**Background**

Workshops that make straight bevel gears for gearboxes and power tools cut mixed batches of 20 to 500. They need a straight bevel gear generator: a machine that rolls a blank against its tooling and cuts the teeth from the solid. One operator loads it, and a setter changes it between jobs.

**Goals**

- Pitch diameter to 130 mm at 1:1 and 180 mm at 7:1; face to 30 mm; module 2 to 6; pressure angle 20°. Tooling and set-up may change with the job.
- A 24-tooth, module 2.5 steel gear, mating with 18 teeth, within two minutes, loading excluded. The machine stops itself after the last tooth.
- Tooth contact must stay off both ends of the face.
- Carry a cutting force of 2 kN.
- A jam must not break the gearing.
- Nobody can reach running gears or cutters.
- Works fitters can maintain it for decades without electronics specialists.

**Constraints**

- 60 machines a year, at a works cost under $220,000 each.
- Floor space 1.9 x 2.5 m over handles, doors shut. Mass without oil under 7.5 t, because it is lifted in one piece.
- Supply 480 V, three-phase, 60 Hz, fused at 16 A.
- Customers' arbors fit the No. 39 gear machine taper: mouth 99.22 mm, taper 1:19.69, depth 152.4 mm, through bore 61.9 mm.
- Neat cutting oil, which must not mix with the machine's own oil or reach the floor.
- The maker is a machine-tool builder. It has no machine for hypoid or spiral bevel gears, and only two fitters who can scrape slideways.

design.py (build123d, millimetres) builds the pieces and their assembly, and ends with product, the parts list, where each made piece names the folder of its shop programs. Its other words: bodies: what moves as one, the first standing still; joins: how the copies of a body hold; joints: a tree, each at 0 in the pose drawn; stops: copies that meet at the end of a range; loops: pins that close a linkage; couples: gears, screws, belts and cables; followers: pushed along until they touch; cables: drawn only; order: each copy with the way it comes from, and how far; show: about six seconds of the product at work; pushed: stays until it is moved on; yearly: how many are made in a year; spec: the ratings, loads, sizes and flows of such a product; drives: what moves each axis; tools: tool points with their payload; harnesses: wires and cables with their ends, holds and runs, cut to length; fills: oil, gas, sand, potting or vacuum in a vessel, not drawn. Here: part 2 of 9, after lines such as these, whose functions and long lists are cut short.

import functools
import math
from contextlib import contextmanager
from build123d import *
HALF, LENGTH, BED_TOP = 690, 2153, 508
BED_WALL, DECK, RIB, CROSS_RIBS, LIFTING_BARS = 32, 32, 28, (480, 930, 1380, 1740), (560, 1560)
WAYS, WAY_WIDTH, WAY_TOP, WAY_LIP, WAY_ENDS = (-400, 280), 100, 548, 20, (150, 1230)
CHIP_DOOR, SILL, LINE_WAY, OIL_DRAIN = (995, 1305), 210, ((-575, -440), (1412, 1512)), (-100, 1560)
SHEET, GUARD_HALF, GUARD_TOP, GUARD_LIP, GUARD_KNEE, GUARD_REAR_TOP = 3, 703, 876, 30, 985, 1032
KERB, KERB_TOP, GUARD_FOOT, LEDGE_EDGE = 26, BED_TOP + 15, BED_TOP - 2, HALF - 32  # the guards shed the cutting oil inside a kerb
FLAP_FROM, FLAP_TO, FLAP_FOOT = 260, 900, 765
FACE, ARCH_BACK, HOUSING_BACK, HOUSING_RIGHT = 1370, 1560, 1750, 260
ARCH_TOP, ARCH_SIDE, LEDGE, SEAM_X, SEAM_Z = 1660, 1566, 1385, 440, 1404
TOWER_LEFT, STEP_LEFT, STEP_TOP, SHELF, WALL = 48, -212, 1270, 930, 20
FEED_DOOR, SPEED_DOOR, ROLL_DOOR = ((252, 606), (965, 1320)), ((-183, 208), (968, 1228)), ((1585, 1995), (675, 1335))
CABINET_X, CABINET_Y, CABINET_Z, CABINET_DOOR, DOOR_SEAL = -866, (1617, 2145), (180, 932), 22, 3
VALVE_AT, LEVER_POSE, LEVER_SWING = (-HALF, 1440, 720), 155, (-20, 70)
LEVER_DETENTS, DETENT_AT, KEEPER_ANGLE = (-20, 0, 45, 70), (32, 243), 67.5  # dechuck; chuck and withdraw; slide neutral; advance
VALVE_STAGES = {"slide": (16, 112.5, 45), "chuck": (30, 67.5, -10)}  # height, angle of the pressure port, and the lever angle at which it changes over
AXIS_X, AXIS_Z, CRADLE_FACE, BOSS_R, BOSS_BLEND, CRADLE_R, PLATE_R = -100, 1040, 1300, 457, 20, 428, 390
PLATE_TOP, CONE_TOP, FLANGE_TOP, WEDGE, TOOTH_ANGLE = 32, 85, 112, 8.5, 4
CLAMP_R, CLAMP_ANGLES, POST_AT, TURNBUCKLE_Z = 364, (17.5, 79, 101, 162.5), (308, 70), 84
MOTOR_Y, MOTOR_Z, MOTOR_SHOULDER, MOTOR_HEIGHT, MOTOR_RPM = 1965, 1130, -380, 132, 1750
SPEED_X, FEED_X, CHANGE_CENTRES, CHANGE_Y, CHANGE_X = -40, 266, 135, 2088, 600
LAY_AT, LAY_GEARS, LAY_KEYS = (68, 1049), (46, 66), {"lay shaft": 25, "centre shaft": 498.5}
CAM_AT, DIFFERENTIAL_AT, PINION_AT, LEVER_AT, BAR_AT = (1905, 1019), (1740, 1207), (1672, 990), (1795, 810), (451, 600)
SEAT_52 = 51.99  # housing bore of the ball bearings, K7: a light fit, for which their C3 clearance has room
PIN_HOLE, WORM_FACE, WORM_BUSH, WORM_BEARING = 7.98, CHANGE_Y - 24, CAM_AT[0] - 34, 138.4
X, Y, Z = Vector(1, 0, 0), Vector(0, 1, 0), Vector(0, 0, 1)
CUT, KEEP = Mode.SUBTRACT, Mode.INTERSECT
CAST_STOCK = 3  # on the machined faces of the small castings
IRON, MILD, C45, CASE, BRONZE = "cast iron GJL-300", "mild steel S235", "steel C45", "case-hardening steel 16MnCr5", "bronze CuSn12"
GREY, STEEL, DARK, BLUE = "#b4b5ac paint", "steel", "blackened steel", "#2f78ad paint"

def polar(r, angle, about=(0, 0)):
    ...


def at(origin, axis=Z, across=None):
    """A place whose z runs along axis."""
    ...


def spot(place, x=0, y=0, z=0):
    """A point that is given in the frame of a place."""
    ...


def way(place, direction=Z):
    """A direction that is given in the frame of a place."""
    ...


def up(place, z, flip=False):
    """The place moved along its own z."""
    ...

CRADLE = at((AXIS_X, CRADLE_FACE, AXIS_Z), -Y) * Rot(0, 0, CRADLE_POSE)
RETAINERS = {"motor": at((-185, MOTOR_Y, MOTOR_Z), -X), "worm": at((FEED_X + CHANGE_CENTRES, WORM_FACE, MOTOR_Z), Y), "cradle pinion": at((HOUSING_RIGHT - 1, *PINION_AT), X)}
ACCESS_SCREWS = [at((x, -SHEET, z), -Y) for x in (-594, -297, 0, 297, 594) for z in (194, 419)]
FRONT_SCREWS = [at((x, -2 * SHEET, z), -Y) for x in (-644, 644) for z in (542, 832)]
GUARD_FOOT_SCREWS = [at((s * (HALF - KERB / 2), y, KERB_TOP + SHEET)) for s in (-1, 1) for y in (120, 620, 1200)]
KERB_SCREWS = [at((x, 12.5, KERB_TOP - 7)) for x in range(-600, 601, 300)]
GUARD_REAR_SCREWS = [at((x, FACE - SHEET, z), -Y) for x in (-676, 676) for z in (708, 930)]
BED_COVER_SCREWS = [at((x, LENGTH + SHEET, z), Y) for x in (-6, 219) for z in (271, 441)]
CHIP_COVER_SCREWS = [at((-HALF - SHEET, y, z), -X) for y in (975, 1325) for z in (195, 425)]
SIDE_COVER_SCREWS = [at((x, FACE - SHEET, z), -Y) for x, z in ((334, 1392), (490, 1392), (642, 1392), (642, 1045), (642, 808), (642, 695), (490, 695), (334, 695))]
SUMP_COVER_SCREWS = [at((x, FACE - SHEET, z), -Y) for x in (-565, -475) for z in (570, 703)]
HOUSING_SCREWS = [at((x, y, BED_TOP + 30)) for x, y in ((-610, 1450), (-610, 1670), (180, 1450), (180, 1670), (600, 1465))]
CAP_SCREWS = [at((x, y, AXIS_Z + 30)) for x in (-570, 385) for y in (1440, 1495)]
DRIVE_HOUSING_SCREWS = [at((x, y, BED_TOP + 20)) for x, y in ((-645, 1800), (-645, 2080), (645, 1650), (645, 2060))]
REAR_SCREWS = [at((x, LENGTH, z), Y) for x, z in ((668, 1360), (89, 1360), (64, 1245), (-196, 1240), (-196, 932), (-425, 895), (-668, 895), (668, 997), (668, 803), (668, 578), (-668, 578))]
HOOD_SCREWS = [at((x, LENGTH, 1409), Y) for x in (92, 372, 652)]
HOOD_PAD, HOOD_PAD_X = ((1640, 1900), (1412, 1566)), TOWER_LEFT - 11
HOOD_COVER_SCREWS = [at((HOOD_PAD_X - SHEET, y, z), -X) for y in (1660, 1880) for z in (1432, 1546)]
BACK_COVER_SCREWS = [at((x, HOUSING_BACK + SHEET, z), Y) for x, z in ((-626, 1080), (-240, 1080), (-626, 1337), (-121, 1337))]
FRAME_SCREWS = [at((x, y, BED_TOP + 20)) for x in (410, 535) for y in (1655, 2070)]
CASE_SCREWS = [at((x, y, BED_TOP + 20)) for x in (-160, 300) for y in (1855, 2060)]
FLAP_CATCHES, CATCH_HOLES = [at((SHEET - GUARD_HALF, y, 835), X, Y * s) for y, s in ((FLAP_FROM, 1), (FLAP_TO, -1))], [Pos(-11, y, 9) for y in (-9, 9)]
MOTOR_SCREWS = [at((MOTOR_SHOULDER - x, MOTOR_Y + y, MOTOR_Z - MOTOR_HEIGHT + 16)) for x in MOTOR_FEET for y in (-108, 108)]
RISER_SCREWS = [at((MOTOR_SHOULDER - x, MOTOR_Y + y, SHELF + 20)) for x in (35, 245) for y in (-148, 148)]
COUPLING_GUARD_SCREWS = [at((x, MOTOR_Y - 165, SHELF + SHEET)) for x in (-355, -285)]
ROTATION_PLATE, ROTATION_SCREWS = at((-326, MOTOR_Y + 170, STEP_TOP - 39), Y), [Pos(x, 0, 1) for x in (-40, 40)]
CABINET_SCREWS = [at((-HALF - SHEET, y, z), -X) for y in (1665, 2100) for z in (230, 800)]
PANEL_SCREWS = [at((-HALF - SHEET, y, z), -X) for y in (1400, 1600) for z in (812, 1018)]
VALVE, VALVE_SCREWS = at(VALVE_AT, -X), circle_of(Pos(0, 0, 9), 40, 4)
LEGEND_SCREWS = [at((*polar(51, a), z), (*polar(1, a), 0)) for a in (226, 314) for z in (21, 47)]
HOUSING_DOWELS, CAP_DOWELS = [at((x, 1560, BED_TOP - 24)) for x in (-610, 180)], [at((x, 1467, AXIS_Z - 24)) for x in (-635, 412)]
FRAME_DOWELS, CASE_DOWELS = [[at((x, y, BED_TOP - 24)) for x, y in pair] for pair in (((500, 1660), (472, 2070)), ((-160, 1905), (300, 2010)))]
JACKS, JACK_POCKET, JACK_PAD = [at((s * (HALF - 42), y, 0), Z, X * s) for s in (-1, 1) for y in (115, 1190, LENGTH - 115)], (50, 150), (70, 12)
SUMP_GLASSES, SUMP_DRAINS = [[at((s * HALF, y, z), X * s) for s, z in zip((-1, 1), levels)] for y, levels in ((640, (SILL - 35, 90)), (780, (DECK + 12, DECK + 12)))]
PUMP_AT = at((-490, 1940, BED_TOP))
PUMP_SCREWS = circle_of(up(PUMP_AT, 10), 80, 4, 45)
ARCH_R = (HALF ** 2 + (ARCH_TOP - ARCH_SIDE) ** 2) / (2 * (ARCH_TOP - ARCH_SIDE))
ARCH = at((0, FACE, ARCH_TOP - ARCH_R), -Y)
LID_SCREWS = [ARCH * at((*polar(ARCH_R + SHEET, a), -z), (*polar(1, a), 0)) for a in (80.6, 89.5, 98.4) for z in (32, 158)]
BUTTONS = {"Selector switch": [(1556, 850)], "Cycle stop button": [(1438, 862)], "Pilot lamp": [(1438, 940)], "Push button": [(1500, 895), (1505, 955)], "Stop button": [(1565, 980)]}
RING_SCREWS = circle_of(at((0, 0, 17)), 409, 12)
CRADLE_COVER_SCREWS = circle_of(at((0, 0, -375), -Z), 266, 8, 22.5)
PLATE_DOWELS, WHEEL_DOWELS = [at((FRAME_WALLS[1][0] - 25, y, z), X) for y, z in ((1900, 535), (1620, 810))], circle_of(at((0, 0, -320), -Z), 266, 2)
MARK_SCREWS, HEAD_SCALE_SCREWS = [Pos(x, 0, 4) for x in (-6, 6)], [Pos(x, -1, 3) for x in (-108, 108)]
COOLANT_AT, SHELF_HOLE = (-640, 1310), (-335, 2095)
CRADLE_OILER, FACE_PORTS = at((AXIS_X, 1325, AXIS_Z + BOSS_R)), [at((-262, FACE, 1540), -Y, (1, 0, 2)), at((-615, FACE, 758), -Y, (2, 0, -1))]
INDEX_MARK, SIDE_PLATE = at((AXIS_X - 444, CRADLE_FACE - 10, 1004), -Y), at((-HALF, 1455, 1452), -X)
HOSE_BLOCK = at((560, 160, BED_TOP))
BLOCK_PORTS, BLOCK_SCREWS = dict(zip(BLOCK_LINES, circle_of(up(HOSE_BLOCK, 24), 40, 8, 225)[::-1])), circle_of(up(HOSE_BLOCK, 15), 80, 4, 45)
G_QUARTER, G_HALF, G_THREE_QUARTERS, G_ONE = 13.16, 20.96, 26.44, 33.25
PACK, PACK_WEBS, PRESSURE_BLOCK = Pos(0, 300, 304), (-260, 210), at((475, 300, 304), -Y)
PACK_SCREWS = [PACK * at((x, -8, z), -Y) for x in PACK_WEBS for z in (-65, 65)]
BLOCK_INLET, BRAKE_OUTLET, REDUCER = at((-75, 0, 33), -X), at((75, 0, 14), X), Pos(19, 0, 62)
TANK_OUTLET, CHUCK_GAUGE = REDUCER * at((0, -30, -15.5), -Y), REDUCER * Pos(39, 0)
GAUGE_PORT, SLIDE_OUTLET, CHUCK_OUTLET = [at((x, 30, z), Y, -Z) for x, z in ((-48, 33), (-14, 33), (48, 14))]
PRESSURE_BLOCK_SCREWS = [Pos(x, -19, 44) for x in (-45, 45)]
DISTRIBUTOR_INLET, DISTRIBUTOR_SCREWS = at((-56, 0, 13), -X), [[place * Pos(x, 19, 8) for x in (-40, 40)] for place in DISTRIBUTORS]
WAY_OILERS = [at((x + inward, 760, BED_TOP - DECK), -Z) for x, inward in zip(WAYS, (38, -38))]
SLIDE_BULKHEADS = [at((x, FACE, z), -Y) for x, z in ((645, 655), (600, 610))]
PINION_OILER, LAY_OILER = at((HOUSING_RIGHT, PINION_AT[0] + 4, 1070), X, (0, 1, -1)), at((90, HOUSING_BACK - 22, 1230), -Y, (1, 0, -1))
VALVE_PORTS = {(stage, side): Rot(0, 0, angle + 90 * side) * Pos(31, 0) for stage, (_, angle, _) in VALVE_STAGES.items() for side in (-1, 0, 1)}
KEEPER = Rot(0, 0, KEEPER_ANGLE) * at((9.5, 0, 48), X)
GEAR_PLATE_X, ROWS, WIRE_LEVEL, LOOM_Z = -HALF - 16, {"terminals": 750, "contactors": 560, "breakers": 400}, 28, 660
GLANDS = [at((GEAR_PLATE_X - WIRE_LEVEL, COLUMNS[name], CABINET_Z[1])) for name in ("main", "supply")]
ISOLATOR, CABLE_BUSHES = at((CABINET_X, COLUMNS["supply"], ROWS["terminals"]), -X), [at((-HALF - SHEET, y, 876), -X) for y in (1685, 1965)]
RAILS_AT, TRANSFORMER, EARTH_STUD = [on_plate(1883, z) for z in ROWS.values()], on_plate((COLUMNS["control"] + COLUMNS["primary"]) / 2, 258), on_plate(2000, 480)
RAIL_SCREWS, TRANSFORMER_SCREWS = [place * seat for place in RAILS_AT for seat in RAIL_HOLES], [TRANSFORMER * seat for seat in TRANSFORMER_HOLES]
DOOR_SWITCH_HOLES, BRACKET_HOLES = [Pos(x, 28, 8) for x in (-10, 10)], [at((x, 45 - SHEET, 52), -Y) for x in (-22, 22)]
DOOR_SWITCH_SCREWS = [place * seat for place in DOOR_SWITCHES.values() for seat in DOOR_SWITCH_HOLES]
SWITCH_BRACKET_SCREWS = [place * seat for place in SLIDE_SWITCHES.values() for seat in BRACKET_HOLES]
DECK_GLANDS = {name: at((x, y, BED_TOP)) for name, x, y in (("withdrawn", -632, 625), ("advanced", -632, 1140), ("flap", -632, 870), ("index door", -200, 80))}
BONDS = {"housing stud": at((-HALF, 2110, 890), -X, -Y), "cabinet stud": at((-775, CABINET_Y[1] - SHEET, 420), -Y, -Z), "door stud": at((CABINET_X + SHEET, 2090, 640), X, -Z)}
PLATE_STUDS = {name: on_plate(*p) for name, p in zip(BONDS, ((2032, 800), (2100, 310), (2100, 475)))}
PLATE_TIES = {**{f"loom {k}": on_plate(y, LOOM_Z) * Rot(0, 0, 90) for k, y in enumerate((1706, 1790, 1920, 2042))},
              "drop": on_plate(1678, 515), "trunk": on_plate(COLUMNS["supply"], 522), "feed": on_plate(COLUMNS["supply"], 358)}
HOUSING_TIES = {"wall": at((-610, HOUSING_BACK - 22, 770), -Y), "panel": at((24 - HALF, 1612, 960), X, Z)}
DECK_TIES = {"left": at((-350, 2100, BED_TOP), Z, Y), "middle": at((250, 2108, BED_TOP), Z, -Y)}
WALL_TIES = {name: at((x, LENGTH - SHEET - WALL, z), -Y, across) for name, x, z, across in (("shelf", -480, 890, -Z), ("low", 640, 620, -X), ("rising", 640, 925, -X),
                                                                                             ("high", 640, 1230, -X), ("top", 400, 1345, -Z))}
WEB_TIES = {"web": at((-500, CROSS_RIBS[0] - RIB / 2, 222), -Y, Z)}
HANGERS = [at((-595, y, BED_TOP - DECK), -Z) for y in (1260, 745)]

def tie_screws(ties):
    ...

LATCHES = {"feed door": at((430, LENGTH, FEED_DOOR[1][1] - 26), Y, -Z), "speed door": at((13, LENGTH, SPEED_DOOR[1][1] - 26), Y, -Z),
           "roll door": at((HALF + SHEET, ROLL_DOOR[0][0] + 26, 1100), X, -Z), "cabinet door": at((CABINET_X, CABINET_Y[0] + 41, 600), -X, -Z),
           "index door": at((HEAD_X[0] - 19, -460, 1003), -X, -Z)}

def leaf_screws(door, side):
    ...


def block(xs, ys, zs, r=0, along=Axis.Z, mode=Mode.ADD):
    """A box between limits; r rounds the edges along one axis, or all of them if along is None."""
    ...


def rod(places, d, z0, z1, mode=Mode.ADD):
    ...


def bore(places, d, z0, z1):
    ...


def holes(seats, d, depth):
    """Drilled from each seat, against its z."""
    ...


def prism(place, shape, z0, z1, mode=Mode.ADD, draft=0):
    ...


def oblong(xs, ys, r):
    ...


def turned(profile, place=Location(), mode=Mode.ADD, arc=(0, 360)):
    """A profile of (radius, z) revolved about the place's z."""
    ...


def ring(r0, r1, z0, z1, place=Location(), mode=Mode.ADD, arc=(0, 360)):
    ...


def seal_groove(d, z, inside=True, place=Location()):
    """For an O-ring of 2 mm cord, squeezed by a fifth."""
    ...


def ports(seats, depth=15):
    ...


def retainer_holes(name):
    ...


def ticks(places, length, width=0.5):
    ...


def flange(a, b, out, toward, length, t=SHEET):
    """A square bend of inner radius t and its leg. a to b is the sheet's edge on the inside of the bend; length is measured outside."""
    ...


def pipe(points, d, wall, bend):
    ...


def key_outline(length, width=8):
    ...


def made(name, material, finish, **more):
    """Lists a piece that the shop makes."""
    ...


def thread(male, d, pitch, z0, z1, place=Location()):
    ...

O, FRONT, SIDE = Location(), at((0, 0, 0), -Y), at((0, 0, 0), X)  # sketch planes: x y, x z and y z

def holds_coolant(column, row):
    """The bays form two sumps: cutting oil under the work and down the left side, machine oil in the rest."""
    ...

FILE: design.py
def bed_casting():
    with BuildPart() as piece:
        block((-HALF, HALF), (0, LENGTH), (0, KERB_TOP), 25)
        block((KERB - HALF, HALF - KERB), (0, FACE), (BED_TOP, KERB_TOP), mode=CUT)
        block((-HALF, HALF), (FACE - 0.2, LENGTH), (BED_TOP, KERB_TOP), mode=CUT)
        edge = BED_WALL - RIB / 2
        xs, ys = (edge - HALF, *WAYS, HALF - edge), (edge, *CROSS_RIBS, LENGTH - edge)
        for column, (x0, x1) in enumerate(zip(xs, xs[1:])):  # bays between ribs; a window between the two sumps stays above the oil
            for row, (y0, y1) in enumerate(zip(ys, ys[1:])):
                block(*opening(((x0, x1), (y0, y1)), RIB / 2), (DECK, BED_TOP - DECK), 12, None, CUT)
                sill = lambda *other: DECK + 14 if holds_coolant(column, row) == holds_coolant(*other) else 245
                if row:
                    block((x0 + 55, x1 - 55), (y0 - RIB, y0 + RIB), (sill(column, row - 1), 410), 45, Axis.Y, CUT)
                if column:
                    block((x0 - RIB, x0 + RIB), (y0 + 70, y1 - 70), (sill(column - 1, row), 150 if (column, row) == (1, 2) else 350), 45, Axis.X, CUT)
        for x, out in zip(WAYS, (-1, 1)):
            block((x - out * WAY_WIDTH / 2, x + out * (WAY_WIDTH / 2 + WAY_LIP)), WAY_ENDS, (BED_TOP, WAY_TOP))
        for jack in JACKS:  # pockets of the levelling screws, walled off from the sumps
            prism(jack, oblong((-52, 30), (-72, 72), 20), DECK - 8, JACK_POCKET[1] + 20)
            prism(jack, oblong((-32, 70), (-52, 52), 16), *JACK_POCKET, CUT)
        block((-575, 575), (0, 60), (207, 406), 25, Axis.Y, CUT)
        for x in PACK_WEBS:
            block((x - 18, x + 18), (PACK.position.Y, PACK.position.Y + 90), (DECK - 8, 390), 6)
        block((390, 560), (PACK.position.Y, PACK.position.Y + RIB), (DECK - 8, 336), 6)  # stand of the pressure block
        block((-310, 190), (CHIP_DOOR[0] + 15, CHIP_DOOR[1] - 15), (400, BED_TOP), 40, mode=CUT)  # chip opening
        block((-HALF, WAYS[0] + RIB), CHIP_DOOR, (SILL, 410), 5, Axis.X, CUT)
        block((WAYS[1] - 50, WAYS[1]), CHIP_DOOR, (SILL - 25, SILL), 6, Axis.X)  # ledge of the chip tray
        block((15, 198), (2100, LENGTH), (290, 422), 20, Axis.Y, CUT)
        bore([at((0, y, 410), X) for y in LIFTING_BARS], 60, -HALF, HALF)
        holes(PUMP_AT, 144, 50)
        holes([at((*p, BED_TOP)) for p in (OIL_DRAIN, (70, 1960), (-260, 1850))], 70, 50)
        holes(HOSE_BLOCK, 116, 50)
        block(*LINE_WAY, (BED_TOP - 50, BED_TOP), 25, mode=CUT)
    return piece.part


@made("Bed", IRON, GREY)
def make_bed():
    """A ribbed box that carries the two ways and holds the sumps of cutting oil and machine oil."""
    with BuildPart() as piece:
        add(bed_casting())
        for x, out in zip(WAYS, (-1, 1)):
            block((x + out * WAY_WIDTH / 2, x + out * WAY_WIDTH), WAY_ENDS, (BED_TOP, WAY_TOP - WAY_LIP), mode=CUT)
        holes(at((*COOLANT_AT, BED_TOP)), G_ONE, 46)
        holes(SUMP_GLASSES, G_ONE, BED_WALL)
        holes(SUMP_DRAINS, G_HALF, BED_WALL + 12)
        bore(JACKS, JACK_PAD[0] + 1, 0, JACK_PAD[1])
        bore(JACKS, 20, 0, JACK_POCKET[0])
        ports(WAY_OILERS, 20)
        bore(WAY_OILERS, 14, BED_TOP - DECK - WAY_TOP, -20)
        holes(list(DECK_GLANDS.values()), 16, DECK)
        holes(HANGERS, 12, DECK)
        holes(ACCESS_SCREWS + GUARD_FOOT_SCREWS + BED_COVER_SCREWS + CHIP_COVER_SCREWS + CABINET_SCREWS + SWITCH_BRACKET_SCREWS, 8, 22)
        holes(PUMP_SCREWS + KERB_SCREWS + DISTRIBUTOR_SCREWS[0], 6, 26)
        holes(PACK_SCREWS + BLOCK_SCREWS, 8, 36)
        holes([PRESSURE_BLOCK * seat for seat in PRESSURE_BLOCK_SCREWS], 8, 65)
        holes(tie_screws(DECK_TIES | WEB_TIES), 4, 12)
        holes(DRIVE_HOUSING_SCREWS + FRAME_SCREWS + CASE_SCREWS, 12, 46)
        holes(HOUSING_SCREWS, 20, 64)
        bore(HOUSING_DOWELS + FRAME_DOWELS + CASE_DOWELS, 16, -10, 24)
    return piece.part


@made("Levelling pad", C45, DARK)
def make_levelling_pad():
    with BuildPart() as piece:
        r, high = JACK_PAD[0] / 2, JACK_PAD[1]
        turned([(0, 0), (r, 0), (r, high - 2), (r - 2, high), (10.5, high), (10.5, high - 2), (0, high - 2)])
    return piece.part


@made("Chip tray", MILD, "zinc steel")
def make_chip_tray():
    """Drawn out through the left cover; the oil runs off through its slots"""
    with BuildPart() as piece:
        (x0, x1), (y0, y1), floor = (12 - HALF, WAYS[1] - 24), (CHIP_DOOR[0] + 11, CHIP_DOOR[1] - 11), SILL + 2
        block((x0, x1), (y0, y1), (SILL, floor))
        for a, b, out in (((x0, y0 + 1), (x0, y1 - 1), -X), ((x1, y0 + 1), (x1, y1 - 1), X), ((x0 + 1, y0), (x1 - 1, y0), -Y), ((x0 + 1, y1), (x1 - 1, y1), Y)):
            flange((*a, floor), (*b, floor), out, Z, 55, 2)
        extrude([Pos(x, (y0 + y1) / 2, SILL) * Rot(0, 0, 90) * key_outline(230, 2.5) for x in range(-340, 201, 30)], 2, mode=CUT)
    return piece.part


ACCESS_PANEL, LOUVRE, LOUVRE_COLUMNS, LOUVRE_ROWS, PANEL_HOLES = ((-604, 604), (185, 428)), (78, 22, 9), (-16, 148), range(232, 388, 31), ((64, 304), (494, 304))


@made("Access panel", "steel DC01", GREY)
def make_access_panel():
    with BuildPart() as piece:
        block(ACCESS_PANEL[0], (-SHEET, 0), ACCESS_PANEL[1])
        long, wide, high = LOUVRE
        louvres = [at((x, -SHEET, z), -Y) for x in LOUVRE_COLUMNS for z in LOUVRE_ROWS]
        section = lambda y, h: Wire.make_polygon([(-long / 2, y, 0), (h - long / 2, y, h), (long / 2 - h, y, h), (long / 2, y, 0), (long / 2, y, -SHEET), (-long / 2, y, -SHEET)])
        hood = Solid.make_loft([section(-wide / 2, high), section(wide / 2, 0.05)], True)
        add([place * hood for place in louvres])
        add([up(place, -SHEET) * hood for place in louvres], mode=CUT)
        bore([at((x, 0, z), -Y) for x, z in PANEL_HOLES], 48, 0, SHEET)
        holes(ACCESS_SCREWS, 9, SHEET)
    return piece.part


@made("Front guard", MILD, GREY)
def make_front_guard():
    with BuildPart() as piece:
        block((-656, 656), (-2 * SHEET, -SHEET), (GUARD_FOOT, GUARD_TOP - 2 * SHEET))
        flange((-656, -SHEET, GUARD_TOP - 2 * SHEET), (656, -SHEET, GUARD_TOP - 2 * SHEET), Z, Y, GUARD_LIP + 6)
        holes(FRONT_SCREWS, 9, SHEET)
    return piece.part


def side_guard(s):
    with BuildPart() as piece:
        x, inward, foot, top, rear = s * (GUARD_HALF - SHEET), -s * X, GUARD_FOOT, GUARD_TOP - 2 * SHEET, FACE - 2 * SHEET
        lip = GUARD_LIP if s < 0 else 13  # the work head's tail passes the right one at the smallest root angles
        gap = [(FLAP_TO + 1, top), (FLAP_TO + 1, FLAP_FOOT - 0.5), (FLAP_FROM - 1, FLAP_FOOT - 0.5), (FLAP_FROM - 1, top)] if s < 0 else []
        prism(SIDE, [(SHEET, foot), (rear, foot), (rear, GUARD_REAR_TOP - 6), (GUARD_KNEE, top), *gap, (SHEET, top)], x, s * GUARD_HALF)
        for y0, y1 in ((SHEET, FLAP_FROM - 1), (FLAP_TO + 1, GUARD_KNEE - 7)) if gap else ((SHEET, GUARD_KNEE - 7),):
            flange((x, y0, top), (x, y1, top), Z, inward, lip)
        knee, end = Vector(x, GUARD_KNEE, top), Vector(x, rear, GUARD_REAR_TOP - 6)
        slope = (end - knee).normalized()
        flange(knee + slope * 7, end - slope, X.cross(slope), inward, lip)
        flange((x, SHEET, foot), (x, SHEET, top - 1), -Y, inward, 75)
        flange((x, rear, KERB_TOP + 1), (x, rear, 1010), Y, inward, 40)
        holes(FRONT_SCREWS, 10.5, 10)  # for the pilot of a DIN 929 weld nut
        holes(GUARD_REAR_SCREWS, 9, SHEET)
        if gap:
            holes(leaf_screws("guard flap", -1), 4, 8)
            holes([place * seat for place in FLAP_CATCHES for seat in CATCH_HOLES], 4, 12)
    return piece.part


@made("Left guard", MILD, GREY)
def make_left_guard():
    return side_guard(-1)


@made("Right guard", MILD, GREY)
def make_right_guard():
    return side_guard(1)


FRONT_LEDGE = 627.5, 36  # half its length, and how far it reaches in


@made("Side ledge", MILD, GREY)
def make_side_ledge():
    """Welded all along a side guard, it stands on the kerb and drips inside it"""
    with BuildPart() as piece:
        edge, back, toe = GUARD_HALF - SHEET, FACE - SHEET, FRONT_LEDGE[0] - 12
        prism(O, [(toe, 0), (edge, 0, 4), (edge, back, 4), (LEDGE_EDGE, back, 4), (LEDGE_EDGE, FRONT_LEDGE[1], 4), (toe, FRONT_LEDGE[1], 4)], KERB_TOP, KERB_TOP + SHEET)
        holes(GUARD_FOOT_SCREWS, 9, SHEET)
    return piece.part


@made("Front ledge", MILD, GREY)
def make_front_ledge():
    """Welded all along the front guard; its ends lap over the side ledges"""
    with BuildPart() as piece:
        (half, width), foot = FRONT_LEDGE, KERB_TOP + SHEET + 0.3
        block((-half, half), (-SHEET, width), (foot, foot + SHEET))
    return piece.part


@made("Front kerb", MILD, GREY)
def make_front_kerb():
    """Bedded in sealant between the cast kerbs once the sliding base is on its ways"""
    with BuildPart() as piece:
        block((KERB + 0.2 - HALF, HALF - KERB - 0.2), (0, 25), (BED_TOP, KERB_TOP))
        holes(KERB_SCREWS, 6.6, 8)
        bore(KERB_SCREWS, 11, 0, 7)
    return piece.part


@made("Switch pad", MILD, GREY)
def make_switch_pad():
    """Carries the flap's interlock"""
    with BuildPart() as piece:
        block((-20, 20), (19, 44), (-15, 0))
        holes(DOOR_SWITCH_HOLES, 6, 23)
    return piece.part


@made("Guard flap", MILD, GREY)
def make_guard_flap():
    """Folds down for loading the work."""
    with BuildPart() as piece:
        top = GUARD_TOP - 2 * SHEET
        block((-GUARD_HALF, SHEET - GUARD_HALF), (FLAP_FROM, FLAP_TO), (FLAP_FOOT + 0.5, top))
        flange((SHEET - GUARD_HALF, FLAP_FROM, top), (SHEET - GUARD_HALF, FLAP_TO, top), Z, X, GUARD_LIP)
        holes(leaf_screws("guard flap", 1), 4, 8)
    return piece.part


FLAP_STRIP = (0, 5), (FLAP_FOOT - 31, FLAP_FOOT - 1)  # from the guard's inside, and its heights


@made("Flap strip", MILD, GREY)
def make_flap_strip():
    """Stiffens the guard's edge under the flap."""
    with BuildPart() as piece:
        xs, zs = FLAP_STRIP
        block([SHEET - GUARD_HALF + x for x in xs], (FLAP_FROM - 20, FLAP_TO + 20), zs)
        holes(leaf_screws("guard flap", -1), 6, 12)
    return piece.part


@made("Flap stop", MILD, GREY)
def make_flap_stop():
    with BuildPart() as piece:
        (_, thick), (low, high) = FLAP_STRIP
        block((0, 20), (-6, 6), (KERB_TOP + 12, FLAP_FOOT + 15))
        block((0, thick + 0.5), (-6, 6), (low - 1, high + 1), mode=CUT)
    return piece.part


def cover(xs, ys, zs, along, screws, r=4):
    with BuildPart() as piece:
        block(xs, ys, zs, r, along)
        holes(screws, 9, SHEET)
    return piece.part


@made("Bed cover", MILD, GREY)
def make_bed_cover():
    return cover((-21, 234), (LENGTH, LENGTH + SHEET), (256, 456), Axis.Y, BED_COVER_SCREWS)


@made("Hood cover", MILD, GREY)
def make_hood_cover():
    return cover((HOOD_PAD_X - SHEET, HOOD_PAD_X), *HOOD_PAD, Axis.X, HOOD_COVER_SCREWS, 6)


@made("Back cover", MILD, GREY)
def make_back_cover():
    """On the back of the housing cap, notched round the drive housing's step."""
    with BuildPart() as piece:
        (left, right), (foot, top), x, z = (-650, -96), (1060, 1355), STEP_LEFT - 4, STEP_TOP + 4
        prism(FRONT, [(left, foot, 4), (x, foot, 4), (x, z, 4), (right, z, 4), (right, top, 4), (left, top, 4)], -HOUSING_BACK - SHEET, -HOUSING_BACK)
        holes(BACK_COVER_SCREWS, 9, SHEET)
    return piece.part


@made("Chip cover", MILD, GREY)
def make_chip_cover():
    return cover((-HALF - SHEET, -HALF), (955, 1345), (175, 445), Axis.X, CHIP_COVER_SCREWS, 30)


@made("Sump cover", MILD, GREY)
def make_sump_cover():
    return cover((-575, -465), (FACE - SHEET, FACE), (560, 713), Axis.Y, SUMP_COVER_SCREWS)


@made("Face cover", MILD, GREY)
def make_face_cover():
    with BuildPart() as piece:
        block((322, 654), (FACE - SHEET, FACE), (683, 1422), 8, Axis.Y)
        bore(CRADLE, 2 * (BOSS_R + BOSS_BLEND) + 4, -100, 0)
        holes(SIDE_COVER_SCREWS, 9, SHEET)
    return piece.part


def arch_outline(left, right, foot, inset=0):
    """The housings' crowned outline, seen from the front."""
    crown = lambda x: (x, ARCH_TOP - inset - ARCH_R + math.sqrt(ARCH_R ** 2 - x * x))
    left, right = left + inset, right - inset
    with BuildSketch(mode=Mode.PRIVATE) as sketch:
        with BuildLine():
            Polyline(crown(left), (left, foot), (right, foot), crown(right))
            ThreePointArc(crown(right), crown((left + right) / 2), crown(left))
        make_face()
        fillet(sketch.vertices().sort_by(Axis.Y)[-2:], 62 - inset)
    return sketch.face()


CRADLE_SEATS = [(CRADLE_R + 1, -28), (410, -99)]  # radius and depth of the seal's bore and of the front bearing's seat
BOSS_FACE, REAR_SEAT = CRADLE_FACE - 10, (210, 28)


@functools.cache
def casing_casting():
    """The cradle housing and its cap before they are parted."""
    with BuildPart() as piece:
        prism(FRONT, arch_outline(-HALF, HALF, BED_TOP), -ARCH_BACK, -FACE)
        fillet([e for f in piece.faces().filter_by(Axis.Y) for e in f.edges() if e.center().Z > BED_TOP + 1], 8)
        block((-HALF, HOUSING_RIGHT), (ARCH_BACK - 30, HOUSING_BACK), (BED_TOP - 30, LEDGE), 18, None)
        block((-HALF, HALF), (FACE, HOUSING_BACK), (BED_TOP - 30, BED_TOP), mode=CUT)
        prism(FRONT, arch_outline(-HALF, HALF, BED_TOP + 30, 24), 22 - ARCH_BACK, -FACE - 26, CUT)
        block((24 - HALF, HOUSING_RIGHT - 25), (1500, HOUSING_BACK - 22), (BED_TOP + 30, LEDGE - 20), 15, mode=CUT)
        for xs in ((-670, -535), (350, SEAM_X + 22)):  # pads of the cap screws
            block(xs, (FACE + 20, ARCH_BACK - 20), (AXIS_Z - 40, AXIS_Z + 30))
        block((SEAM_X - 16, SEAM_X + 22), (FACE + 20, ARCH_BACK - 20), (AXIS_Z, SEAM_Z))
        turned([(0, -115), (445, -115), (445, -75), (BOSS_R + BOSS_BLEND + 1, -75), (BOSS_R + BOSS_BLEND + 1, CRADLE_FACE - FACE), (BOSS_R, CRADLE_FACE - FACE, BOSS_BLEND),
                (BOSS_R, 10, 6), (0, 10)], CRADLE)
        block((AXIS_X - 470, AXIS_X - 380), (CRADLE_FACE - 9, FACE + 10), (AXIS_Z - 60, 1237), 8, None)  # lug of the index mark
        rod(CRADLE, 300, -449, -413)
        (mouth, step), (seat, shoulder) = CRADLE_SEATS
        turned([(0, 20), (mouth, 20), (mouth, step), (seat, step), (seat, shoulder), (390, shoulder), (390, -120), (350, -120), (350, -280), (0, -280)], CRADLE, CUT)
        block((AXIS_X - 150, AXIS_X + 150), (ARCH_BACK - 22, ARCH_BACK + 30), (LEDGE - 20, LEDGE))
        block((AXIS_X - 150, AXIS_X + 150), (ARCH_BACK - 22, ARCH_BACK), (LEDGE, LEDGE + 20))
        holes(at((AXIS_X, HOUSING_BACK, AXIS_Z), Y), *REAR_SEAT)
        bore(CRADLE, 195, -430, -400)
        block((385, 415), (FACE + 20, ARCH_BACK - 20), (1450, 1558))
        block((85, 401), (FACE - 1, ARCH_BACK + 1), (1445, 1563), 34, Axis.Y, CUT)  # window of the overhead arm
        block((-590, 410), (FACE + 48, ARCH_BACK - 48), (1540, ARCH_TOP), 20, mode=CUT)
        block((500, 640), (ARCH_BACK - 30, ARCH_BACK), (680, 1250), 30, Axis.Y, CUT)  # core opening
        rod(at((BAR_AT[0], FACE, BAR_AT[1]), Y), 72, 10, ARCH_BACK - FACE - 10)
        block((-600, -265), (HOUSING_BACK - 24, HOUSING_BACK), (1105, 1310), 30, Axis.Y, CUT)  # way in to the oil lines
        block((-552, -488), (FACE, FACE + 30), (585, 690), 12, Axis.Y, CUT)
        block((-HALF, 30 - HALF), (1412, 1590), (826, 1006), 10, Axis.X, CUT)
        block(*opening(LINE_WAY, -18), (BED_TOP + 20, BED_TOP + 45), 40)  # a kerb keeps the machine oil out of the way for the lines
        block(*LINE_WAY, (BED_TOP, BED_TOP + 45), 25, mode=CUT)
        bore(at((*OIL_DRAIN, BED_TOP)), 70, 0, 30)
        holes([CABLE_BUSHES[0], at((-300, HOUSING_BACK, 860), Y)], 50, 30)
    return piece.part


@functools.cache
def cradle_casing():
    with BuildPart() as piece:
        add(casing_casting())
        bore(at((BAR_AT[0], FACE, BAR_AT[1]), Y), 40, 0, ARCH_BACK - FACE)
        bore(RETAINERS["cradle pinion"], 78, 0, 1)
        holes(RETAINERS["cradle pinion"], SEAT_52, 25)
        retainer_holes("cradle pinion")
        holes(SIDE_COVER_SCREWS + SUMP_COVER_SCREWS + BACK_COVER_SCREWS + GUARD_REAR_SCREWS + LID_SCREWS + CABINET_SCREWS + PANEL_SCREWS, 8, 21)
        holes([VALVE * seat for seat in VALVE_SCREWS], 6, 26)
        holes(DISTRIBUTOR_SCREWS[1] + DISTRIBUTOR_SCREWS[2], 6, 30)
        holes(tie_screws(HOUSING_TIES), 4, 26)
        holes(HOUSING_SCREWS + CAP_SCREWS, 22, 30)
        holes(CAP_SCREWS, 20, 70)
        bore(HOUSING_DOWELS + CAP_DOWELS, 16, -16, 54)
        holes([INDEX_MARK * seat for seat in MARK_SCREWS] + [SIDE_PLATE * Pos(x, 0, 3) for x in (-55, 55)], 4, 14)
        ports([VALVE * port for port in (O, *VALVE_PORTS.values())] + FACE_PORTS + SLIDE_BULKHEADS + [PINION_OILER, LAY_OILER], 26)
        ports(CRADLE_OILER)
        holes(CRADLE_OILER, 5, 30)
        holes(at((-60, FACE, 1592), -Y), 24, 30)
    return piece.part


def parted(casing, mode):
    with BuildPart() as piece:
        add(casing)
        prism(FRONT, [(-HALF - 9, 0), (HALF + 9, 0), (HALF + 9, SEAM_Z), (SEAM_X, SEAM_Z), (SEAM_X, AXIS_Z), (-HALF - 9, AXIS_Z)], -LENGTH, 0, mode)
    return piece.part


@made("Cradle housing", IRON, GREY)
def make_cradle_housing():
    return parted(cradle_casing(), KEEP)


@made("Housing cap", IRON, GREY)
def make_housing_cap():
    return parted(cradle_casing(), CUT)


LID_SPAN, LID_ARC, INDEX_TICK = (-176, -14), (80, 103.8), 4.5


@made("Cap lid", MILD, GREY)
def make_cap_lid():
    with BuildPart() as piece:
        ring(ARCH_R, ARCH_R + SHEET, *LID_SPAN, ARCH, arc=LID_ARC)
        bore(LID_SCREWS, 9, -5, 1)
    return piece.part


@made("Index mark", MILD, STEEL)
def make_index_mark():
    with BuildPart() as piece:
        block((-11, 11), (-7, 7), (0, 4), 2)
        ticks([at((0, INDEX_TICK, 4))], 22)
        bore([at((x, 0, 0)) for x in (-6, 6)], 4.5, 0, 4)
    return piece.part


@made("Side plate", "aluminium 6061-T6", "#b3202c paint")
def make_side_plate():
    with BuildPart() as piece:
        block((-65, 65), (-37, 37), (0, 10), 8)
        block((-60, 60), (-32, 32), (3, 10), 4, mode=CUT)
        bore([at((x, 0, 0)) for x in (-55, 55)], 4.5, 0, 3)
    return piece.part


def stepped(inset, foot, top):
    """The drive housing seen from the front: shelf, step and tower."""
    return [(inset - HALF, foot), (HALF - inset, foot), (HALF - inset, top), (TOWER_LEFT + inset, top), (TOWER_LEFT + inset, STEP_TOP - inset, 12), (STEP_LEFT + inset, STEP_TOP - inset, 14),
            (STEP_LEFT + inset, SHELF - inset, 12), (inset - HALF, SHELF - inset, 6)]


def opening(door, by):
    return [(a + by, b - by) for a, b in door]


SHAFT_BOSS = at((STEP_LEFT, MOTOR_Y, MOTOR_Z), -X)

BELL_END, COUPLING_AT = STEP_LEFT - MOTOR_SHOULDER - 3, FEED_X + 336  # under the guard the boss runs on to the motor as a bell round the coupling
LAY_RELIEF = at((AXIS_X, HOUSING_BACK, AXIS_Z), -Y), 208, 76  # room for the lay wheel in the step's wall
SHAFT_SEAL = up(SHAFT_BOSS, 32), 47, 8
GEAR_WINDOWS = [at((x, LENGTH - SHEET, z), Y) for x, z in (LAY_AT, (FEED_X, MOTOR_Z))], 226  # let the largest speed and feed gears off their stubs
SCREW_RELIEFS = leaf_screws("roll door", 1) + [s for door in ("feed door", "speed door") for leaf in (-1, 1) for s in leaf_screws(door, leaf)], 8, 12  # room for the hinge screws' ends


def drive_housing_casting():
    with BuildPart() as piece:
        back = LENGTH - SHEET
        prism(FRONT, stepped(0, BED_TOP, LEDGE), -back, -HOUSING_BACK)
        prism(FRONT, stepped(WALL, BED_TOP, LEDGE), WALL - back, -HOUSING_BACK, CUT)
        block((HALF - WALL, HALF), (ARCH_BACK, HOUSING_BACK), (BED_TOP, LEDGE))
        block((620, HALF), (ARCH_BACK, back), (BED_TOP, BED_TOP + 20))
        block((-HALF, -620), (HOUSING_BACK, back), (BED_TOP, BED_TOP + 20))
        block((TOWER_LEFT + 24, HALF - 24), (back - 32, LENGTH - 10), (LEDGE - 30, 1425))  # lip inside the hood
        for door in (FEED_DOOR, SPEED_DOOR):
            xs, zs = opening(door, 10)
            block(xs, (back - WALL, back), zs, 12, Axis.Y, CUT)
        holes(*GEAR_WINDOWS, WALL)
        block((HALF - WALL, HALF), *opening(ROLL_DOOR, 10), 12, Axis.X, CUT)
        block((HALF, HALF + SHEET), (ROLL_DOOR[0][1] + 1, ROLL_DOOR[0][1] + 22), (820, 1190))
        block((-600, 600), (back - WALL, back), (560, 865), 40, Axis.Y, CUT)  # way in to the pump and the foot screws
        turned([(0, 0), (75, 0), (75, BELL_END, 4), (63, BELL_END), (63, 32, 6), (0, 32)], SHAFT_BOSS)
        holes(CABLE_BUSHES[1], 50, 30)
    return piece.part


@made("Drive housing", IRON, GREY)
def make_drive_housing():
    with BuildPart() as piece:
        add(drive_housing_casting())
        bore(SHAFT_BOSS, 38, -WALL, 32)
        holes(*SHAFT_SEAL)
        bore([up(SHAFTS["motor"], COUPLING_AT, True) * seat for seat in COUPLING_SCREWS], 9.5, 0, 60)  # for the coupling's set screws, too small for a finger
        holes(*LAY_RELIEF)
        holes(DOOR_SWITCH_SCREWS, 6, 8 + WALL)
        holes(tie_screws(WALL_TIES), 4, 12)
        holes(at((*SHELF_HOLE, SHELF)), 20, WALL)
        holes(DRIVE_HOUSING_SCREWS, 13.5, 20)
        holes(REAR_SCREWS + CABINET_SCREWS + COUPLING_GUARD_SCREWS, 8, 21)
        holes(HOOD_SCREWS, 8, 30)
        holes(BONDS["housing stud"], 6, 12)
        holes(RISER_SCREWS, 12, 45)
        holes(leaf_screws("roll door", -1), 4, 14)
        holes(*SCREW_RELIEFS)
    return piece.part


def tower_hood_casting():
    with BuildPart() as piece:
        prism(FRONT, arch_outline(TOWER_LEFT, HALF, LEDGE), -LENGTH, -ARCH_BACK)
        fillet([e for e in piece.faces().sort_by(Axis.Y)[-1].edges() if e.center().Z > LEDGE + 1], 14)
        prism(FRONT, arch_outline(TOWER_LEFT, HALF, LEDGE, 10), 10 - LENGTH, -ARCH_BACK, CUT)
        block((274, 493), (LENGTH - 3, LENGTH), (1465, 1521), 10, Axis.Y, CUT)  # field of the maker's name
        block((HOOD_PAD_X, TOWER_LEFT + 2), *HOOD_PAD, 6, Axis.X)
        block((HOOD_PAD_X, TOWER_LEFT + 12), *opening(HOOD_PAD, 32), 12, Axis.X, CUT)  # lets a hand at the neck's oil line and nipple
    return piece.part


@made("Tower hood", IRON, GREY)
def make_tower_hood():
    with BuildPart() as piece:
        add(tower_hood_casting())
        holes(HOOD_SCREWS, 9, 10)
        holes(HOOD_COVER_SCREWS, 8, 24)
    return piece.part


@made("Rear cover", MILD, GREY)
def make_rear_cover():
    with BuildPart() as piece:
        prism(FRONT, stepped(0, BED_TOP + 2, LEDGE), -LENGTH, SHEET - LENGTH)
        for door in (FEED_DOOR, SPEED_DOOR):
            xs, zs = opening(door, -1.5)
            block(xs, (LENGTH - SHEET, LENGTH), zs, 3, Axis.Y, CUT)
        holes(REAR_SCREWS, 9, SHEET)
        holes(leaf_screws("feed door", -1) + leaf_screws("speed door", -1), 4, 8)
    return piece.part


def sheet_door(name, xs, ys, zs, along):
    with BuildPart() as piece:
        block(xs, ys, zs, 3, along)
        holes(leaf_screws(name, 1), 4, 8)
        holes(LATCHES[name], 16.2, SHEET)
    return piece.part


@made("Feed door", MILD, GREY)
def make_feed_door():
    return sheet_door("feed door", FEED_DOOR[0], (LENGTH - SHEET, LENGTH), FEED_DOOR[1], Axis.Y)


@made("Speed door", MILD, GREY)
def make_speed_door():
    return sheet_door("speed door", SPEED_DOOR[0], (LENGTH - SHEET, LENGTH), SPEED_DOOR[1], Axis.Y)


@made("Roll door", MILD, GREY)
def make_roll_door():
    return sheet_door("roll door", (HALF, HALF + SHEET), *ROLL_DOOR, Axis.X)


@made("Tool mat", "rubber NBR", "black rubber")
def make_tool_mat():
    with BuildPart() as piece:
        block((-345, TOWER_LEFT - 14), (1830, 2105), (0, 10), 15)
    return piece.part


RISER_X, RISER_TOP = (MOTOR_SHOULDER - 268, MOTOR_SHOULDER - 10), MOTOR_Z - MOTOR_HEIGHT


def motor_riser_casting():
    with BuildPart() as piece:
        foot, top = SHELF - CAST_STOCK, RISER_TOP + CAST_STOCK
        prism(O, oblong(RISER_X, (MOTOR_Y - 168, MOTOR_Y + 168), 12), foot, SHELF + 20, draft=1.5)
        prism(O, oblong(RISER_X, (MOTOR_Y - 126, MOTOR_Y + 126), 12), foot, top, draft=1.5)
        for s in (-1, 1):
            prism(SIDE, [(MOTOR_Y + s * y, SHELF + z, *r) for y, z, *r in ((120, 15), (135, 15), (135, 20), (125.5, 20, 6), (125, 30), (120, 30))], RISER_X[0] + 12, RISER_X[1] - 12)
        prism(at((0, MOTOR_Y, top), -Z), oblong((RISER_X[0] + 20, RISER_X[1] - 20), (-92, 92), 18), 0, top - foot + 1, CUT, 2)
    return piece.part


@made("Motor riser", IRON, BLUE, threads=[thread(False, 12, 1.75, -16, -48, seat) for seat in MOTOR_SCREWS])
def make_motor_riser():
    with BuildPart() as piece:
        add(motor_riser_casting())
        block((-HALF, RISER_X[1] - 3.5), (0, LENGTH), (SHELF, RISER_TOP), mode=KEEP)
        holes(RISER_SCREWS, 13.5, 20)
        holes(MOTOR_SCREWS, 12, 48)
    return piece.part


@made("Coupling guard", MILD, GREY)
def make_coupling_guard():
    with BuildPart() as piece:
        y0, y1, top = MOTOR_Y - 150, MOTOR_Y + 170, STEP_TOP  # its corners are rolled to a wider radius
        prism(SIDE, [(y0 - 30, SHELF), (y0 + SHEET, SHELF, 6), (y0 + SHEET, top - SHEET, 24), (y1 - SHEET, top - SHEET, 24), (y1 - SHEET, SHELF + 2), (y1, SHELF + 2), (y1, top, 27), (y0, top, 27),
                     (y0, SHELF + SHEET, 3), (y0 - 30, SHELF + SHEET)], MOTOR_SHOULDER + 2, -266)
        prism(FRONT, [(-266, SHELF), (-266, SHELF + 78), (-345, SHELF)], -y1, SHEET - y1, CUT)
        flange((-266, y1 - SHEET, SHELF + 80), (-266, y1 - SHEET, top - 28), X, -Y, 90)
        holes([ROTATION_PLATE * seat for seat in ROTATION_SCREWS], 4, 4)
        holes(COUPLING_GUARD_SCREWS, 9, SHEET)
    return piece.part


@made("Rotation plate", "aluminium 5052-H32", "#4a2a2a paint")
def make_rotation_plate():
    with BuildPart() as piece:
        block((-46, 46), (-10, 10), (0, 1), 2)
        holes(ROTATION_SCREWS, 4.5, 1)
    return piece.part


def tray(x, ys, zs, toward, depth):
    """An upright sheet whose outside lies at x, folded on all four sides."""
    (y0, y1), (z0, z1), inside = *opening((ys, zs), 2 * SHEET), x + toward.X * SHEET
    block((x, inside), (y0, y1), (z0, z1))
    for a, b, out in (((y0, z0 + 0.1), (y0, z1 - 0.1), -Y), ((y1, z0 + 0.1), (y1, z1 - 0.1), Y), ((y0 + 0.1, z0), (y1 - 0.1, z0), -Z), ((y0 + 0.1, z1), (y1 - 0.1, z1), Z)):
        flange((inside, *a), (inside, *b), out, toward, depth)


@made("Cabinet", MILD, GREY)
def make_cabinet():
    with BuildPart() as piece:
        tray(-HALF, CABINET_Y, CABINET_Z, -X, -HALF - CABINET_X - CABINET_DOOR)
        holes(CABINET_SCREWS, 9, SHEET)
        holes(leaf_screws("cabinet door", -1), 4, 8)
        holes(CABLE_BUSHES, 44, SHEET)
        holes(GLANDS, 25.2, SHEET)
        holes(BONDS["cabinet stud"], 6, SHEET)
        bore(BONDS["housing stud"], 16, 0, SHEET)
    return piece.part


@made("Cabinet door", MILD, GREY)
def make_cabinet_door():
    with BuildPart() as piece:
        tray(CABINET_X, CABINET_Y, CABINET_Z, X, CABINET_DOOR - DOOR_SEAL)
        holes(BONDS["door stud"], 6, SHEET)
        holes(leaf_screws("cabinet door", 1), 4, 8)
        holes(LATCHES["cabinet door"], 16.2, SHEET)
        holes(ISOLATOR, 22.3, SHEET)
    return piece.part


CABINET_CORNERS = [at((0, y, z), X) for y in opening([CABINET_Y], SHEET)[0] for z in opening([CABINET_Z], SHEET)[0]]


def corner_bar(length):
    """Welded in between two flanges, it closes their corner."""
    with BuildPart() as piece:
        block((-SHEET, SHEET), (-SHEET, SHEET), (0, length))
    return piece.part


@made("Cabinet corner", MILD, GREY)
def make_cabinet_corner():
    return corner_bar(-HALF - CABINET_X - CABINET_DOOR)


@made("Door corner", MILD, GREY)
def make_door_corner():
    return corner_bar(CABINET_DOOR - DOOR_SEAL)


KEEPER_LEG, KEEPER_WALL = 25, 4  # stock angle


@made("Latch keeper", MILD, GREY)
def make_latch_keeper():
    with BuildPart() as piece:
        block((0, KEEPER_LEG), (0, KEEPER_WALL), (-20, 20))
        block((0, KEEPER_WALL), (0, KEEPER_LEG), (-20, 20))
    return piece.part


@made("Switchgear plate", "galvanised steel DX51D", "zinc steel")
def make_switchgear_plate():
    with BuildPart() as piece:
        block((GEAR_PLATE_X, GEAR_PLATE_X + SHEET), (1648, 2118), (212, 818), 6, Axis.X)
        bore(CABINET_SCREWS, 9, 0, 20)
        holes(RAIL_SCREWS + TRANSFORMER_SCREWS + tie_screws(PLATE_TIES), 4, 8)
        holes([EARTH_STUD, *PLATE_STUDS.values()], 6, SHEET)
    return piece.part


@made("Plate spacer", MILD, "zinc steel")
def make_plate_spacer():
    with BuildPart() as piece:
        ring(4.5, 10, 0, -GEAR_PLATE_X - HALF - 2 * SHEET)
    return piece.part


@made("Switch bracket", MILD, "zinc steel")
def make_switch_bracket():
    with BuildPart() as piece:
        block((-32, 32), (-18, 45 - 2 * SHEET), (30, 30 + SHEET))
        flange((-32, 45 - 2 * SHEET, 30 + SHEET), (32, 45 - 2 * SHEET, 30 + SHEET), Y, Z, 34)
        bore(O, 18.4, 30, 30 + SHEET)
        holes(BRACKET_HOLES, 9, SHEET)
    return piece.part


@made("Button panel", MILD, GREY)
def make_button_panel():
    with BuildPart() as piece:
        block((-HALF - SHEET, -HALF), (1388, 1612), (800, 1030), 4, Axis.X)
        holes(PANEL_SCREWS, 9, SHEET)
        holes([at((-HALF - SHEET, *p), -X) for places in BUTTONS.values() for p in places], 22.3, SHEET)
    return piece.part


@made("Control valve body", IRON, GREY)
def make_control_valve_body():
    """Two four-way stages round one rotor. Each port is drilled up from the foot and across into the bore; the return leaves through the rotor."""
    with BuildPart() as piece:
        turned([(15, 1.5), (17.5, 1.5), (17.5, 0), (56, 0), (56, 8), (50, 12), (50, 58), (16, 58), (15, 56)])
        holes(LEGEND_SCREWS, 4, 12)
        holes(VALVE_SCREWS, 6.6, 9)
        bore(VALVE_SCREWS, 11, 0, 50)
        bore(KEEPER, 8, 0, 45)
        for (stage, _), port in VALVE_PORTS.items():
            z = VALVE_STAGES[stage][0]
            bore(port, 19, 0, 1.5)
            bore(port, 7, 0, z + 4)
            bore(port * at((0, 0, z), X), 5, -20, 20)
            bore(port * at((0, 0, z), X), 6, 9, 20)
        bore(Pos(*polar(*DETENT_AT)), 9, 0, 40)
        bore(Pos(*polar(*DETENT_AT)), 8, 40, 58)
    return piece.part


LEGEND_SPAN, LEGEND_ARC, LEGEND_TICKS = (16, 52), (215, 325), range(234, 307, 18)


@made("Lever plate", "aluminium 5052-H32", "black paint")
def make_lever_plate():
    with BuildPart() as piece:
        ring(50, 51, *LEGEND_SPAN, arc=LEGEND_ARC)
        ticks([at((*polar(51, a), 34), (*polar(1, a), 0), Z) for a in LEGEND_TICKS], 30)
        bore(LEGEND_SCREWS, 4.5, -2, 1)
    return piece.part


KEEPER_START, KEEPER_SLOTS = KEEPER_ANGLE - LEVER_POSE - LEVER_SWING[1], [at(out * 6.5 + Z * KEEPER.position.Z, out, along) for out, along in ((X, Y), (Y, X))]
ROTOR_FLATS = [Rot(0, 0, angle - LEVER_POSE - change + turn) * at((2.75, 0, z), X, Z) for z, angle, change in VALVE_STAGES.values() for turn in (0, 180)]
ROTOR_DIMPLES = [Pos(*polar(DETENT_AT[0], DETENT_AT[1] - LEVER_POSE - a), 58.1) for a in LEVER_DETENTS]


@made("Control valve rotor", C45, GREY)
def make_control_valve_rotor():
    """At each stage two flats leave a web that parts pressure from return."""
    with BuildPart() as piece:
        turned([(0, 0.5), (14, 0.5), (14.985, 2.5), (14.985, 58.1), (46, 58.1), (46, 108, 6), (0, 108)])
        seal_groove(30, 39, False)
        holes(at((0, 46, 88), Y), 10, 28)
        for flat in ROTOR_FLATS:
            prism(flat, [(-4, -16), (4, -16), (4, 16), (-4, 16)], 0, 14, CUT)
        back = (way(ROTOR_FLATS[1]) + way(ROTOR_FLATS[3])).normalized()
        bore(Pos(back * 8.5), 6, 0, 30)
        for slot in KEEPER_SLOTS:  # for the pin that keeps and stops it
            prism(Rot(0, 0, KEEPER_START) * slot * Pos(11, 0), key_outline(30, 8.2), 0, 9, CUT)
        for dimple in ROTOR_DIMPLES:
            turned([(0, 0), (2.4, 0), (0, 2.4)], dimple, CUT)
    return piece.part


@made("Lever stem", C45, STEEL, threads=[thread(True, 10, 1.5, 61, 80)])
def make_lever_stem():
    with BuildPart() as piece:
        turned([(0, 0), (4.5, 0), (5.015, 1.5), (5.015, 25), (5, 26), (5, 79), (4, 80), (0, 80)])
    return piece.part


@made("Hose block", MILD, GREY)
def make_hose_block():
    with BuildPart() as piece:
        prism(HOSE_BLOCK, oblong((-70, 70), (-70, 70), 8), 0, 24)
        ports(list(BLOCK_PORTS.values()), 24)
        holes(BLOCK_SCREWS, 9, 15)
        bore(BLOCK_SCREWS, 15, 0, 9)
    return piece.part


@made("Pressure block", C45, DARK)
def make_pressure_block():
    """One gallery at 35 bar for the slide, and one behind the reducing valve at 10 bar for chuck and brake, each with its gauge. The valve vents and relieves to the sump"""
    with BuildPart() as piece:
        block((-75, 75), (-30, 30), (0, REDUCER.position.Z), 3)
        ports([BLOCK_INLET, BRAKE_OUTLET, GAUGE_PORT, SLIDE_OUTLET, CHUCK_OUTLET, TANK_OUTLET, CHUCK_GAUGE])
        holes(BLOCK_INLET, 7.5, 89)
        holes(BRAKE_OUTLET, 8, 54)
        holes([GAUGE_PORT, SLIDE_OUTLET, CHUCK_OUTLET], 6, 30)
        holes(TANK_OUTLET, 5, 30)
        holes(CHUCK_GAUGE, 5, 48)
        for d, depth in ((19.05, 14), (17.5, 19), (15.875, 33), (14.2875, 53)):  # three-way cartridge cavity 08-3, 3/4-16: tank, inlet, and reduced pressure at the nose
            holes(REDUCER, d, depth)
        holes(PRESSURE_BLOCK_SCREWS, 9, 44)
        bore(PRESSURE_BLOCK_SCREWS, 15, 0, 18)
    return piece.part


PIPE_THREAD = 20


def pipe_ends(d, pitch, length):
    return [thread(True, d, pitch, 0, PIPE_THREAD), thread(True, d, pitch, length - PIPE_THREAD, length)]


def barrel_nipple(d, outside, wall, length):
    with BuildPart() as piece:
        end = [(outside / 2 - wall, 0), (d / 2 - 1.2, 0), (d / 2, 1.2), (d / 2, PIPE_THREAD + 4), (outside / 2, PIPE_THREAD + 5)]
        turned(end + [(r, length - z) for r, z in end[::-1]])
    return piece.part


@made("Coolant riser", MILD, GREY, threads=pipe_ends(G_ONE, 2.309, 213))
def make_coolant_riser():
    return barrel_nipple(G_ONE, 33.7, 4, 213)


@made("Coolant nipple", MILD, DARK, threads=pipe_ends(G_ONE, 2.309, 133))
def make_coolant_nipple():
    return barrel_nipple(G_ONE, 33.7, 4, 133)


@made("Coolant arm", MILD, DARK, threads=pipe_ends(G_THREE_QUARTERS, 1.814, 170))
def make_coolant_arm():
    return barrel_nipple(G_THREE_QUARTERS, 26.9, 3.2, 170)


@made("Suction pipe", MILD, DARK, threads=pipe_ends(G_HALF, 1.814, 188))
def make_suction_pipe():
    return barrel_nipple(G_HALF, 21.3, 3.2, 188)


CRADLE_PIPE = [spot(CRADLE_OILER, z=12), (AXIS_X, 1325, 1586), (-60, 1352, 1586), (-60, FACE + 45, 1586)], 10, 1.5, 20  # its way, diameter, wall and bend radius


@made("Cradle oil pipe", MILD, GREY)
def make_cradle_oil_pipe():
    with BuildPart() as piece:
        pipe(*CRADLE_PIPE)
    return piece.part


# ---- Cradle and cutter heads. z runs along the cradle's axis toward the work, from the cradle's face.


CRADLE_GROOVE = CRADLE_R - 7, -17, -8  # floor and sides of the groove for the seal


def cradle_casting():
    with BuildPart() as piece:
        turned([(0, PLATE_TOP - 2), (30, PLATE_TOP - 2), (30, 0), (CRADLE_R, 0), (CRADLE_R, -25), (352, -25), (352, -30), (335.02, -30), (335.02, -108), (332, -110), (332, -170), (300, -235), (290, -335),
                (254.92, -335), (254.92, -340), (246, -340), (246, -310), (276, -235), (310, -165), (310, -32, 12), (0, -32)])
        for s in (-1, 1):  # openings for the cutter drives
            prism(O, [(-58, s * 176, 20), (160, s * 176, 20), (160, s * 258, 20), (122, s * 278, 20), (-58, s * 278, 20)], -36, 0, CUT)
        bore(at((0, 0, -245), X), 110, -340, 340)  # for hands and slings
    return piece.part


@made("Cradle", IRON, "#8c8780 cast iron")
def make_cradle():
    """The drum that stands for the crown gear: it rolls both cutters about the machine centre."""
    with BuildPart() as piece:
        add(cradle_casting())
        ring(CRADLE_GROOVE[0], CRADLE_R + 1, *CRADLE_GROOVE[1:], mode=CUT)
        holes([at((*polar(CLAMP_R, a + turn), 0)) for a in CLAMP_ANGLES for turn in (0, 180)], 20, 25)
        holes(RING_SCREWS, 8, 35)
        holes(CRADLE_COVER_SCREWS, 8, 66)
        bore(WHEEL_DOWELS, PIN_HOLE, -2, 15)
    return piece.part


ROLL_TICKS = [at((*polar(CRADLE_R, a), 18), (*polar(1, a), 0), Z) for a in range(140, 241, 2)]
